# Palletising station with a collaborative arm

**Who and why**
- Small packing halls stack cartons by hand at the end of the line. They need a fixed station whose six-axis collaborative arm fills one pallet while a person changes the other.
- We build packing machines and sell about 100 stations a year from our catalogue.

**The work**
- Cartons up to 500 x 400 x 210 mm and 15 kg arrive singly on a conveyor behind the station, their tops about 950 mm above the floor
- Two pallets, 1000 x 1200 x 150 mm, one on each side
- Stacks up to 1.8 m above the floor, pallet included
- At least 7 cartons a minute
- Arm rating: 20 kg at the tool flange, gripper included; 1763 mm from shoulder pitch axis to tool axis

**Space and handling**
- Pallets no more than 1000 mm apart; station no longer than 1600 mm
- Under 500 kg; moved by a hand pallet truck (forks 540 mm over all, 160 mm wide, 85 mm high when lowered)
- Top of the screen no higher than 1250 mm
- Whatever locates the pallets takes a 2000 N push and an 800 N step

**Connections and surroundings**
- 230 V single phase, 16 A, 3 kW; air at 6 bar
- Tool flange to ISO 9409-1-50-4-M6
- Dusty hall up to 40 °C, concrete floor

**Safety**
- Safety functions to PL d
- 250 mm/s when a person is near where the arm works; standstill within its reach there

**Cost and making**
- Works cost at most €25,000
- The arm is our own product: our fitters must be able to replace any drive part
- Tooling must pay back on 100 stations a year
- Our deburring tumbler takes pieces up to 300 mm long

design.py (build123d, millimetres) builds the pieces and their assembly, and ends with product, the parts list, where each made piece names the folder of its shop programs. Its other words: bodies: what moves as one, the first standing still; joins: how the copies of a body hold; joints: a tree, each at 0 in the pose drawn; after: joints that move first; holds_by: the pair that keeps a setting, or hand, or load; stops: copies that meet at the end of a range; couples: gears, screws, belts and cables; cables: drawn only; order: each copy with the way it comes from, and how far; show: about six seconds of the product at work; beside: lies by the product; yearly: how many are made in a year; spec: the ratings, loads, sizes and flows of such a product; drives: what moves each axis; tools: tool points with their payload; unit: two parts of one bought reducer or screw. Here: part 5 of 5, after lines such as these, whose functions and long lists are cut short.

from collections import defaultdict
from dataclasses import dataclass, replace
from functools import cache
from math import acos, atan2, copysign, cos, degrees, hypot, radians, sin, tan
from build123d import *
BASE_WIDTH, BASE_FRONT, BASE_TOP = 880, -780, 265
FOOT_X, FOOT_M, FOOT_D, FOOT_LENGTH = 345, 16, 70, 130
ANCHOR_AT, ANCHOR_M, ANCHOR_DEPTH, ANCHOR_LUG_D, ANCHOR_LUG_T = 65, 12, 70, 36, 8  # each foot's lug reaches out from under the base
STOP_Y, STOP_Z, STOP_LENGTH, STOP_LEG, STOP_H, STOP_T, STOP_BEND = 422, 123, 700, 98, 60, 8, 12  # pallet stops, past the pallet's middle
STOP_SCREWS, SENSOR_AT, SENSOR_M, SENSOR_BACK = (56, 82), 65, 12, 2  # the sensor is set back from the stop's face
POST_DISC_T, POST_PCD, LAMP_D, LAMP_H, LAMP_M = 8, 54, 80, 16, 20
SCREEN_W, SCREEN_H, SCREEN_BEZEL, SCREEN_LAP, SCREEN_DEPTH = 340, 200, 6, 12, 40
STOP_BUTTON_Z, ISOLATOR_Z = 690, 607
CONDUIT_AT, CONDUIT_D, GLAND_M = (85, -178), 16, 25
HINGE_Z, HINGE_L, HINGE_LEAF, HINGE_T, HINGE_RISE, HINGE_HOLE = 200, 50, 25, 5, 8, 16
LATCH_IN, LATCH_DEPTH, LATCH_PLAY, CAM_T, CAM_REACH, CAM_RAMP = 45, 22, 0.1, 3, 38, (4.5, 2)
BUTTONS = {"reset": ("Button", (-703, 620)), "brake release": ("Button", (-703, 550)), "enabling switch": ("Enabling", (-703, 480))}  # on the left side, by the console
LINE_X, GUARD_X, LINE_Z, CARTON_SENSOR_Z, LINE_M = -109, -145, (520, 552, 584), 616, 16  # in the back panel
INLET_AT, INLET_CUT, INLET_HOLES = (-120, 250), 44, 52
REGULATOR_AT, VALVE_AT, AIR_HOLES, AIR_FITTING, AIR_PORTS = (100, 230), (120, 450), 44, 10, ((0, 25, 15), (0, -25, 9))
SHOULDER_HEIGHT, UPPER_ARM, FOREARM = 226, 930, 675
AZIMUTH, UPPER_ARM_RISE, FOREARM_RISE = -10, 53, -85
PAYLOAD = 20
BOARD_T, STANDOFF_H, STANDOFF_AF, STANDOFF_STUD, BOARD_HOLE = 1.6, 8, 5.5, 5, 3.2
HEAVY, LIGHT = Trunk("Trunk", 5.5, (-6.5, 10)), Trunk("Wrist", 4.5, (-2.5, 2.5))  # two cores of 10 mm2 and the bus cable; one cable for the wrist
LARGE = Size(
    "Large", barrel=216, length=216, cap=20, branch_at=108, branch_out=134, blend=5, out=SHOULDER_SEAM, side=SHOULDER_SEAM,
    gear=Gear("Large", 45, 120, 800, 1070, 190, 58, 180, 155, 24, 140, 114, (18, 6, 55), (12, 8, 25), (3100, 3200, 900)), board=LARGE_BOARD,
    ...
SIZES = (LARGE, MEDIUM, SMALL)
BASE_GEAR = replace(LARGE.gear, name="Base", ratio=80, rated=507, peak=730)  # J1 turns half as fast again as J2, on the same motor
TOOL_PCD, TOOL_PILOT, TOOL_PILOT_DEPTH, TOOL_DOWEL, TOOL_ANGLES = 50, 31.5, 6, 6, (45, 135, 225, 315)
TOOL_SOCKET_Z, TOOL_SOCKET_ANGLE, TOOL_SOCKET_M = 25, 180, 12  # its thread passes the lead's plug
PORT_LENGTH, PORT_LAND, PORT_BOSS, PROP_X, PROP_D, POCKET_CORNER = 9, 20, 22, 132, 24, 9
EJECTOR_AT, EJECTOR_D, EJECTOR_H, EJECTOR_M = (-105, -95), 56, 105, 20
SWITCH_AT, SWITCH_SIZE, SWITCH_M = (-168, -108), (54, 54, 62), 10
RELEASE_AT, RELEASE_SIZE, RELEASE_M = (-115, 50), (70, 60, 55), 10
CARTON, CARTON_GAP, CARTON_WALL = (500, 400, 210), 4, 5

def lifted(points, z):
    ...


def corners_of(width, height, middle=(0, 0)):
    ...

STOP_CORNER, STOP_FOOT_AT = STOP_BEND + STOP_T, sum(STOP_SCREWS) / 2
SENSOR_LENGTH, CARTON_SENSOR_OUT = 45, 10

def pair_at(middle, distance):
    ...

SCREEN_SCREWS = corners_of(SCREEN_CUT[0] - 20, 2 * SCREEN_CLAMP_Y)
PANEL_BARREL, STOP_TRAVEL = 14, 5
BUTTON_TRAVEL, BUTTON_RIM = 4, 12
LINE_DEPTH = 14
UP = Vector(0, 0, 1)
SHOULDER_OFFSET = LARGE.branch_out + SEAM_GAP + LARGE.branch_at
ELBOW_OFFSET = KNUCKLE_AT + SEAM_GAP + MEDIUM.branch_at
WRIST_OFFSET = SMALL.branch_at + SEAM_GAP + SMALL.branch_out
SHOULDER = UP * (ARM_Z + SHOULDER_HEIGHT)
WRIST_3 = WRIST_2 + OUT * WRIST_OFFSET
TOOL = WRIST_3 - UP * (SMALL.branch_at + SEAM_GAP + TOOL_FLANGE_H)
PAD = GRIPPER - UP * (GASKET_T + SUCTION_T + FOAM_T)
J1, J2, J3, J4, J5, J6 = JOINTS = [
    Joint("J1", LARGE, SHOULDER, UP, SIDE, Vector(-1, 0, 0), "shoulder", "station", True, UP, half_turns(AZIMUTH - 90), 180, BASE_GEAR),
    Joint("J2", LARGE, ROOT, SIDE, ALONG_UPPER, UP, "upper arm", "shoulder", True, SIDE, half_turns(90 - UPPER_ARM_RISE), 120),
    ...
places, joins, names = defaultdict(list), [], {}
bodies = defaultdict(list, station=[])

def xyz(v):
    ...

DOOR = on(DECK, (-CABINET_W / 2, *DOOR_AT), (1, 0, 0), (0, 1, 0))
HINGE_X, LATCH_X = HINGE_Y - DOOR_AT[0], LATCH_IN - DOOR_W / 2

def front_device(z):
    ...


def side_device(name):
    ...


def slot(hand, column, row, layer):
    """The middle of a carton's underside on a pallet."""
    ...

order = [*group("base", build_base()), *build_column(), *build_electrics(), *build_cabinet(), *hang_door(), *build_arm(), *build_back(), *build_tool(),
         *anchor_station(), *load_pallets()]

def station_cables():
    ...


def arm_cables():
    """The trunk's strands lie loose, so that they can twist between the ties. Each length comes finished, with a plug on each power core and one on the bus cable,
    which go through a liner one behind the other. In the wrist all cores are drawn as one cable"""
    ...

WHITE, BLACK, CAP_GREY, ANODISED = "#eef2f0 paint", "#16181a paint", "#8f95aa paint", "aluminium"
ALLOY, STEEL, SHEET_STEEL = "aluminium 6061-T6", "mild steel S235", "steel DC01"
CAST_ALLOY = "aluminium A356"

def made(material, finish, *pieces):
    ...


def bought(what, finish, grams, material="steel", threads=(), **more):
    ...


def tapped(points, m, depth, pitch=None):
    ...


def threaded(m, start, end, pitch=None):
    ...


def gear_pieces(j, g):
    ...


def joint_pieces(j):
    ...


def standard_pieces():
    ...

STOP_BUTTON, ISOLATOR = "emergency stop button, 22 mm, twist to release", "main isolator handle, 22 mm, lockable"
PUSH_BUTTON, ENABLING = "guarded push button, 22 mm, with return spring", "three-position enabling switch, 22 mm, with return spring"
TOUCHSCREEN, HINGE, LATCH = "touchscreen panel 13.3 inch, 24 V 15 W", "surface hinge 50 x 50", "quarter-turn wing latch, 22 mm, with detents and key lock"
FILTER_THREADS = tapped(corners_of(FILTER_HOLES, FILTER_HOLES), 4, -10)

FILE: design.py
pieces = {
    **made(STEEL, BLACK, "Deck", "Skirt", "Cross beam", "Foot pad", "Pallet stop", "Stop rib", "Stop foot"), **made(STEEL, "zinc steel", "Plate stay"),
    **made(STEEL, WHITE, "Column", "Column foot", "Column top", "Gusset", "Signal post", "Post disc"),
    **made(SHEET_STEEL, WHITE, "Console shell", "Right side", "Left side", "Door", "Door stop", "Back panel"),
    **made("galvanised steel DX51D", "zinc steel", "Mounting plate"), **made("aluminium 5052-H32", ANODISED, "Name plate"),
    **made(ALLOY, WHITE, "Arm foot", "Upper arm root", "Upper arm tube", "Upper arm end", "Forearm root", "Forearm end", "Forearm tube", "Tool flange"),
    **made(CAST_ALLOY, WHITE, "Knuckle"), **made(ALLOY, ANODISED, "Gripper stem", "Suction plate"), **made(ALLOY, "black anodised aluminium", "Gripper body"),
    **made("rubber EPDM", "#555b5e rubber", "Shoulder band", "Elbow band", "Arm band", "Wrist band", "Gripper gasket", "Island gasket", "Prop pad"),
    **made("foam", "#303234 foam", "Foam pad", "Door gasket", "Roof gasket"), **made("aluminium 5052-H32", ANODISED, "Heat block"),
    **made("FR4", "green plastic", "Large drive board", "Medium drive board", "Small drive board", "Tool board"),
    **{name: piece for j in SIZES for name, piece in joint_pieces(j).items()}, **gear_pieces(LARGE, BASE_GEAR), **standard_pieces(),
    "Large trunk socket": bought("keyed socket with two single-pole plugs for 10 mm2, 2 x 70 A", "yellow plastic", 8, "PA6"),
    "Large motor socket": bought("keyed socket and plug, 3 x 60 A", "yellow plastic", 12, "PA6"),
    "Small trunk socket": bought("keyed socket with two single-pole plugs, 2 x 20 A", "yellow plastic", 2, "PA6"),
    "Small motor socket": bought("keyed socket and plug, 3 x 20 A", "yellow plastic", 3, "PA6"),
    "Bus socket": bought("keyed socket and plug, 4 poles, 3.5 A", "white plastic", 1, "PA6"),
    "Brake socket": bought("keyed socket and plug, 2 poles, 2 A", "white plastic", 1, "PA6"),
    "Encoder socket": bought("keyed socket and plug, 4 poles, 1 A", "white plastic", 1, "PA6"),
    "Tool board socket": bought("keyed socket and plug, 4 poles, 3 A", "white plastic", 1, "PA6"),
    "Standoff": bought("hexagon standoff M3 x 8, male and female", "brass", 2, "brass", threaded(3, 0, -STANDOFF_STUD) + tapped([(0, 0, STANDOFF_H)], 3, -6)),
    "Thin nut M12": {"bought": "ISO4035 M12x1"},
    "Ring nut M16": bought("lock nut M16 x 1.5", "brass", 3, "brass", tapped([(0, 0)], LINE_M, 3, 1.5)),
    "Ring nut M22": bought("lock nut M22 x 1.5", "zinc steel", 8, threads=tapped([(0, 0)], 22, 5)),
    "Ring nut M25": bought("lock nut M25 x 1.5", "black plastic", 3, "PA6", tapped([(0, 0)], 25, 6)),
    "Earth stud": {"bought": "STUD M5x12"}, "Serrated washer": bought("serrated lock washer DIN 6798 A 5.3", "zinc steel", 0.4),
    "Cable grommet": bought("push-in grommet for a 25 mm hole", "black rubber", 4, "rubber"), "Cable clip": bought("self-adhesive cable clip for 11 mm", "white plastic", 2, "PA6"),
    **{f"{trunk.name} tie": bought("cable tie 2.5 x 100, heat-stabilised", "black plastic", 0.2, "PA6") for trunk in (HEAVY, LIGHT)},
    "Large heat pad": bought("thermal gap pad 24 x 24 x 4, 6 W/m K", "grey rubber", 7, "silicone"),
    "Small heat pad": bought("thermal gap pad 12 x 16 x 10, 6 W/m K", "grey rubber", 5, "silicone"),
    "Earth lug": bought("crimp ring lug M5, 4 mm2", "copper", 2, "copper"), "Lead grommet": bought("slit push-in grommet for an 11 mm hole", "black rubber", 0.5, "rubber"),
    "Levelling foot": bought("bolt-down levelling foot M16 x 100, 70 across, 15 kN down and 5 kN up", "zinc steel", 560, threads=threaded(FOOT_M, FOOT_LENGTH, 30)),
    "Floor anchor": {"bought": f"concrete screw anchor {ANCHOR_M}, set {ANCHOR_DEPTH} deep, 8 kN in C20/25", "finish": "zinc steel", "material": "steel"},
    "Carton sensor": bought("diffuse photoelectric sensor M12, 24 V, range 800", "steel", 25, threads=threaded(SENSOR_M, SENSOR_LENGTH, 0, 1)),
    **{piece: bought(f"M12 panel socket with cap, {kind}", "steel", 22, "brass", threaded(LINE_M, 0, LINE_DEPTH, 1.5))
       for piece, kind in (("Line socket", "8 poles, 24 V"), ("Network socket", "Ethernet"), ("Safety socket", "12 poles, 24 V"),
                           ("Zone socket", "8 poles, 24 V"), ("Reset socket", "5 poles, 24 V"))},
    "Pallet sensor": bought("diffuse photoelectric sensor M12, 24 V", "steel", 25, threads=threaded(SENSOR_M, SENSOR_LENGTH, 0, 1)),
    "Signal lamp": bought("LED dome signal lamp 24 V 3 W", "#2f8be0 plastic", 90, "PC", threaded(LAMP_M, 0, -12)),
    "Power supply": bought("switching power supply 230 V to 48 V 3000 W, with fans, fuse, mains-fail signal and mounting brackets", "aluminium", 4000, "aluminium"),
    "Controller": bought("motion controller 24 V 30 W, CAN, 16 inputs and outputs", "dark grey paint", 2100, "aluminium"),
    "Shunt regulator": bought("shunt regulator 54 V with braking resistor", "aluminium", 900, "aluminium"),
    "Rail": bought("top-hat rail 35 x 7.5, 420 long", "zinc steel", 140),
    "Breaker": bought("circuit breaker 230 V C16, two poles", "white plastic", 240, "PA6"),
    "Trunk breaker": bought("electronic circuit breaker 48 V DC 50 A with soft start, trips at 55 A in 0.1 s", "white plastic", 120, "PA6"),
    "Fuse block": bought("rail fuse terminals 60 V DC, fuses 2 A and 3.15 A", "grey plastic", 40, "PA6"),
    "Contactor": bought("DC contactor 60 V 80 A with mirror contact, coil 24 V", "light grey plastic", 480, "PA6"),
    "Control supply": bought("rail power supply 230 V to 24 V 120 W", "aluminium", 600, "PA6"),
    "Safety controller": bought("safety controller 24 V 8 W, PL d category 3: 20 inputs, 4 outputs, safety bus, speed, position and zone monitoring of six axes", "yellow plastic", 450, "PA6"),
    "Safety relay": bought("safety relay 24 V, PL d: two separately driven pairs of force-guided contacts, 60 V DC 4 A", "yellow plastic", 190, "PA6"),
    "Terminal block": bought("rail terminal block, 16 ways, 76 A", "grey plastic", 300, "PA6"),
    "Screen": bought(TOUCHSCREEN, "black plastic", 1900, "aluminium", tapped(lifted(SCREEN_SCREWS, -SCREEN_DEPTH), 4, 9)),
    "Screen glass": bought(TOUCHSCREEN, "#7f84a3 plastic", 170, "glass"),
    "Screen clamp": bought("panel mounting clamp for a touchscreen", "zinc steel", 35),
    "Stop bezel": bought(STOP_BUTTON, "yellow plastic", 15, "PA6", threaded(22, 0, -PANEL_BARREL)), "Stop mushroom": bought(STOP_BUTTON, "#b3141b plastic", 20, "PA6"),
    "Stop contacts": bought("emergency stop contact block, two break contacts, 24 V", "black plastic", 40, "PA6", tapped([(0, 0)], 22, -PANEL_BARREL)),
    "Button bezel": bought(PUSH_BUTTON, "black plastic", 12, "PA6", threaded(22, 0, -PANEL_BARREL)), "Button cap": bought(PUSH_BUTTON, "#1f4fc0 plastic", 5, "PA6"),
    "Button contacts": bought("contact block, two make contacts, 60 V DC 4 A", "black plastic", 40, "PA6", tapped([(0, 0)], 22, -PANEL_BARREL)),
    "Enabling bezel": bought(ENABLING, "black plastic", 12, "PA6", threaded(22, 0, -PANEL_BARREL)), "Enabling cap": bought(ENABLING, "black plastic", 5, "PA6"),
    "Enabling contacts": bought("contact block for an enabling switch, two channels, 24 V", "black plastic", 40, "PA6", tapped([(0, 0)], 22, -PANEL_BARREL)),
    "Isolator plate": bought(ISOLATOR, "#f2a516 plastic", 30, "PA6", threaded(22, 0, -PANEL_BARREL)), "Isolator knob": bought(ISOLATOR, "#c4161c plastic", 40, "PA6"),
    "Isolator contacts": bought("isolator switch body 230 V 32 A, two poles", "black plastic", 150, "PA6", tapped([(0, 0)], 22, -PANEL_BARREL)),
    "Conduit gland": bought("conduit gland M25 for 16 mm conduit", "black plastic", 22, "PA6", threaded(GLAND_M, 0, -11, 1.5)),
    "Fixed hinge leaf": bought(HINGE, "black paint", 45, "zinc"), "Moving hinge leaf": bought(HINGE, "black paint", 40, "zinc"),
    "Latch body": bought(LATCH, "black paint", 35, "zinc", threaded(22, 0, LATCH_DEPTH - 0.2)),
    "Latch knob": bought(LATCH, "black paint", 50, "zinc", tapped([(0, 0, LATCH_DEPTH + CAM_T - 0.3)], 5, -10)),
    "Latch cam": bought("cam 38 for a quarter-turn latch", "zinc steel", 17),
    "Inlet filter": bought("cabinet air filter with grille, 170 square", "light grey plastic", 180, "ABS V0", FILTER_THREADS),
    "Filter fan": bought("filter fan 24 V 6 W, 170 square", "light grey plastic", 520, "ABS V0", FILTER_THREADS),
    "Mains inlet": bought("IEC 60309 panel inlet 230 V 16 A", "#2a5db0 plastic", 120, "PA6", tapped(corners_of(INLET_HOLES, INLET_HOLES), 4, -10)),
    "Air regulator": bought("filter regulator G1/4, 10 bar, with pressure switch 24 V", "dark grey paint", 450, "aluminium", tapped(pair_at((0, 0), AIR_HOLES), 4, -10)),
    "Air valve": bought("solenoid valve 3/2, G1/4, 24 V 2 W, stays as set without power", "aluminium", 280, "aluminium", tapped(pair_at((0, 0), AIR_HOLES), 4, 10)),
    "Root strap": bought("hook-and-loop conduit strap for a 184 arm", "black rubber", 70, "rubber"), "Upper arm strap": bought("hook-and-loop conduit strap for a 136 arm", "black rubber", 55, "rubber"),
    "Forearm strap": bought("hook-and-loop conduit strap for a 102 arm", "black rubber", 45, "rubber"),
    "Tool socket": bought("tool socket M8 with plug, 4 poles, 24 V, in an M12 x 1 body", "steel", 10, "brass", threaded(TOOL_SOCKET_M, 0, -9, 1)),
    "Ejector": bought("multistage vacuum ejector with silencer, non-return valve and swivel inlet, 6 bar, 320 L/min", "#dfe2e6 paint", 330, "aluminium", threaded(EJECTOR_M, 0, -PORT_LENGTH)),
    "Vacuum switch": bought("vacuum switch 24 V with filter", "#0b5be0 plastic", 110, "PA6", threaded(SWITCH_M, 0, -PORT_LENGTH, 1)),
    "Release valve": bought("vacuum release valve 24 V 2 W, normally closed", "#1636c8 plastic", 190, "PA6", threaded(RELEASE_M, 0, -PORT_LENGTH, 1)),
    "Pallet": bought("three-runner plastic pallet 1000 x 1200", "#0a3fe0 plastic", 12000, "HDPE", prop=True),
    "Carton": bought("empty trial carton 500 x 400 x 210", "#a88748 paint", 600, "card", prop=True),
}


def reach(point, turn=0.0, roll=0.0):
    """Joint values that bring the pad to a point, plumb, with the carton turned by so many degrees."""
    across = SHOULDER_OFFSET - ELBOW_OFFSET + WRIST_OFFSET
    radial = (point.X ** 2 + point.Y ** 2 - across ** 2) ** 0.5
    swing = (degrees(atan2(point.Y, point.X) - atan2(across, radial)) - AZIMUTH + 90) % 360 - 90
    x, z = radial - WRIST_OFFSET, point.Z + WRIST_3.Z - PAD.Z - SHOULDER.Z
    upper = degrees(atan2(z, x) + acos((UPPER_ARM ** 2 + x * x + z * z - FOREARM ** 2) / (2 * UPPER_ARM * hypot(x, z))))
    fore = degrees(atan2(z - UPPER_ARM * sin(radians(upper)), x - UPPER_ARM * cos(radians(upper))))
    lean, tip = UPPER_ARM_RISE - upper, FOREARM_RISE - fore
    return {joint.name: round(value, 1) for joint, value in zip(JOINTS, (swing, lean, tip - lean, -tip, roll, turn - swing))}


def pad_over(hand, column, row, layer, lift=0):
    return slot(hand, column, row, layer) + UP * (CARTON[2] + 2 + lift)


INFEED = Vector(0, 950, 950)
SHOW = [
    (reach(pad_over(1, 0, 2, 3, 120) + Vector(10, 0, 0)), 0.5), (reach(pad_over(1, 0, 2, 3) + Vector(10, 0, 0)), 0.5), (reach(PAD + UP * 150), 0.6),
    (reach(INFEED + UP * 350, 180, 15), 1), (reach(INFEED, 180), 0.6), (reach(INFEED + UP * 350, 180, -15), 0.6),
    (reach(pad_over(-1, 0, 1, 0, 900), 180), 1.2), (reach(pad_over(-1, 0, 1, 0), 180), 1), (reach(pad_over(-1, 0, 1, 0, 950), 180), 0.9),
    (reach(PAD), 1.6),
]

product = {
    "name": "Palletizing station with a six-axis collaborative arm",
    "yearly": 100,
    "pieces": pieces,
    "bodies": dict(bodies),
    "joins": joins,

    "joints": [
        *({"name": q.name, "type": "hinge", "on": q.output_body if q.on_output else q.housing_body, "moves": q.housing_body if q.on_output else q.output_body,
           "at": xyz(q.frame.origin), "axis": xyz(q.axis), "range": list(q.range)} for q in JOINTS),
        *({"name": f"{q.name} rotor", "type": "hinge", "on": q.housing_body, "moves": f"{q.name} rotor", "at": xyz(q.frame.origin), "axis": xyz(q.axis)} for q in JOINTS),
        {"name": "door", "type": "hinge", "on": "station", "moves": "door", "at": xyz(DOOR.from_local_coords((HINGE_X, 0, -HINGE_RISE))), "axis": [0, 0, -1],
         "range": [0, 180], "after": {"latch": 90}, "holds_by": "hand"},
        {"name": "latch", "type": "hinge", "on": "door", "moves": "latch", "at": xyz(DOOR.from_local_coords((LATCH_X, 0))), "axis": xyz(DOOR.z_dir),
         "range": [0, 90], "holds_by": ["Latch body-1", "Latch knob-1"]},
        {"name": "isolator", "type": "hinge", "on": "station", "moves": "isolator", "at": xyz(front_device(ISOLATOR_Z).origin), "axis": [0, -1, 0],
         "range": [0, 90], "holds_by": ["Isolator plate-1", "Isolator knob-1"]},
        # It latches when pressed; the twist that lets it go is left out
        {"name": "stop button", "type": "slide", "on": "station", "moves": "stop button", "at": xyz(front_device(STOP_BUTTON_Z).origin), "axis": [0, 1, 0],
         "range": [0, STOP_TRAVEL], "holds_by": ["Stop bezel-1", "Stop mushroom-1"]},
        *({"name": name, "type": "slide", "on": "station", "moves": name, "at": xyz(side_device(name).origin), "axis": [1, 0, 0],
           "range": [0, BUTTON_TRAVEL], "holds_by": names[name]} for name in BUTTONS),
    ],
    "stops": [{"joint": "door", "at": 0, "between": ["Door-1", "Door gasket-1"]}, {"joint": "stop button", "at": STOP_TRAVEL, "between": ["Stop mushroom-1", "Stop bezel-1"]},
              *({"joint": name, "at": BUTTON_TRAVEL, "between": names[name][::-1]} for name in BUTTONS)],
    "couples": [{"follows": f"{q.name} rotor", "drive": q.name, "ratio": (q.gear.ratio + 1) * (-1 if q.on_output else 1), "unit": True,
                 "between": [names[q.name]["wave generator"], names[q.name]["flexspline" if q.on_output else "circular spline"]]} for q in JOINTS],
    # Motor x reduction x 0.75 to 0.8 gives the rated torques, which are also the most that the gears bear on average.
    # The 20 kg at the flange include the gripper. Stretched out level they ask about 720 N m of J2 and 270 of J3; the rest up to the peaks speeds the arm up.
    # The ranges are the joints' own: within them the controller keeps the arm clear of the cabinet and of itself.
    "drives": [{"joint": q.name, "by": [names[q.name]["stator"], names[q.name]["magnet ring"]], "rated": q.gear.rated, "peak": q.gear.peak,
                "speed": q.speed, "brake": True} for q in JOINTS],
    "tools": [{"on": "Tool flange-1", "at": xyz(TOOL), "payload_kg": PAYLOAD}],
    # Rails: 230 V 16 A from the inlet, through isolator and breaker; mounting plate, column, cabinet, door and back panel each have an earth point.
    #   Motors, 48 V 50 A: power supply, two DC contactors in series and electronic trunk breaker on 16 mm2; then from board to board as far as J3 on 10 mm2 in FEP for 200 C.
    #     In a liner at 80 C these cores bear 70 A, and the breaker trips at 55; at 50 A the pair gives off 11 W a metre.
    #     The controller keeps the joints' sum under 50 A. J3's board has a 15 A fuse for the wrist's 1.5 mm2 and 20 A plugs. The shunt regulator stays on the arm's side.
    #   Logic, 48 V behind a 2 A fuse, ahead of the contactors: all seven boards, which make their own 12 V and 3.3 V. Only this rail goes on to the tool board.
    #   Brakes, 48 V 2.1 A behind a 3.15 A fuse and two contacts of the safety relay in series; each coil has a 33 V clamp on its board,
    #     so that it bites in about 0.04 s, whether the board or the relay lets it go.
    #   24 V 5 A from the control supply: controller, screen, safety controller and relay, fan, lamp, air valve, pressure switch, pallet and carton sensors, and the line's sockets.
    #   The bus plugs carry logic, brakes and the bus pair on 0.35 mm2, from the terminal block to each board.
    # Each motor, brake and read head has a lead to a socket of its joint's board, which also watches the heat of its power stage.
    #   At peak torque the phases carry 85 A (60 r.m.s.) in J1 and J2, 45 A in J3 and 15 A in the wrist, as the boards give; at full speed the windings make 39 to 40 V.
    # The tool board gives 24 V to the tool socket: one output for the release valve, one input for the vacuum switch.
    # Safety: the read heads' frames pass the boards and the controller unopened, and the safety controller checks each joint's two tracks against each other.
    #   From them it watches the tool's speed and the arm's room, which never takes in the console; their difference, the gear's twist, stops the arm at a contact.
    #   Each pallet has a zone, with a scanner on its zone socket, and the infeed one on the safety socket; they are set up on site, by ISO 13855 for a stop of 1.2 s.
    #   While a person is in a pallet's zone the arm keeps out of it and stacks the other. Anyone in the field round the working arm slows it to 250 mm/s, and within its reach
    #   stops it under watch; it goes on by itself when the field is clear. A zone without a scanner counts as slowed. Where light curtains guard instead, a zone is
    #   cleared only from a button outside it, on the reset socket. From the screen the arm jogs at 250 mm/s while the enabling switch is held half-way.
    # The stop button, the line's stop and a broken limit stop the arm under power, on a ramp that is watched for up to 1 s: stretched out, J2 needs 0.73 and J1 0.60.
    #   At standstill, or when the ramp fails, the relay cuts the brakes' rail; the motors hold for 0.2 s more, and then it opens the contactors. The air valve stays open.
    #   On the supply's mains-fail signal it cuts the brakes' rail at once: with no help from the motors a carton sinks 6 mm before they bite.
    #   A brake that bites at speed puts 1450 N m on J2's gear, which bears 2000 for a moment.
    #   The reset button on the cabinet only answers the stop button beside it, and moves nothing.
    # To free a person, the release button, while held, feeds the brakes' rail with the contactors open, and the joint chosen on the screen lets go, its winding shorted.
    # The carton sensor sees a carton at the pick place; the line socket starts and stops the conveyor, and takes its signals.
    # Air: plug, regulator, valve, hose, ejector. Vacuum: ejector, non-return valve, chamber, orifices, pad. At -35 kPa its 34 holes hold 1210 N;
    #   a 15 kg carton, swung at 180 degrees a second at 1.33 m, asks 540 N at a friction of 0.5.
    "cables": station_cables() + arm_cables(),
    "order": order,
    "show": [{"move": move, "seconds": seconds} for move, seconds in SHOW],
    "beside": ["Pallet-1", "Pallet-2"],  # they stand loose on the floor, between skirt and stop
    "spec": {"grams": 420000, "volts": 230, "watts": 3000, "mates": [["Tool flange-1", f"PCD {TOOL_PCD}"]],
             "loads": [{"on": "Pallet stop-2", "newtons": 500, "way": [0, 1, 0], "at": [BASE_WIDTH / 2 + STOP_LENGTH - STOP_CORNER, STOP_Y, STOP_Z]},
                       {"on": "Pallet stop-2", "newtons": 2000, "way": [0, 1, 0], "at": [(BASE_WIDTH + STOP_LENGTH) / 2, STOP_Y, STOP_Z]},
                       {"on": "Pallet stop-2", "newtons": 800, "way": [0, 0, -1], "at": [(BASE_WIDTH + STOP_LENGTH) / 2, STOP_Y + STOP_T / 2, STOP_Z + STOP_H / 2]}]},
}
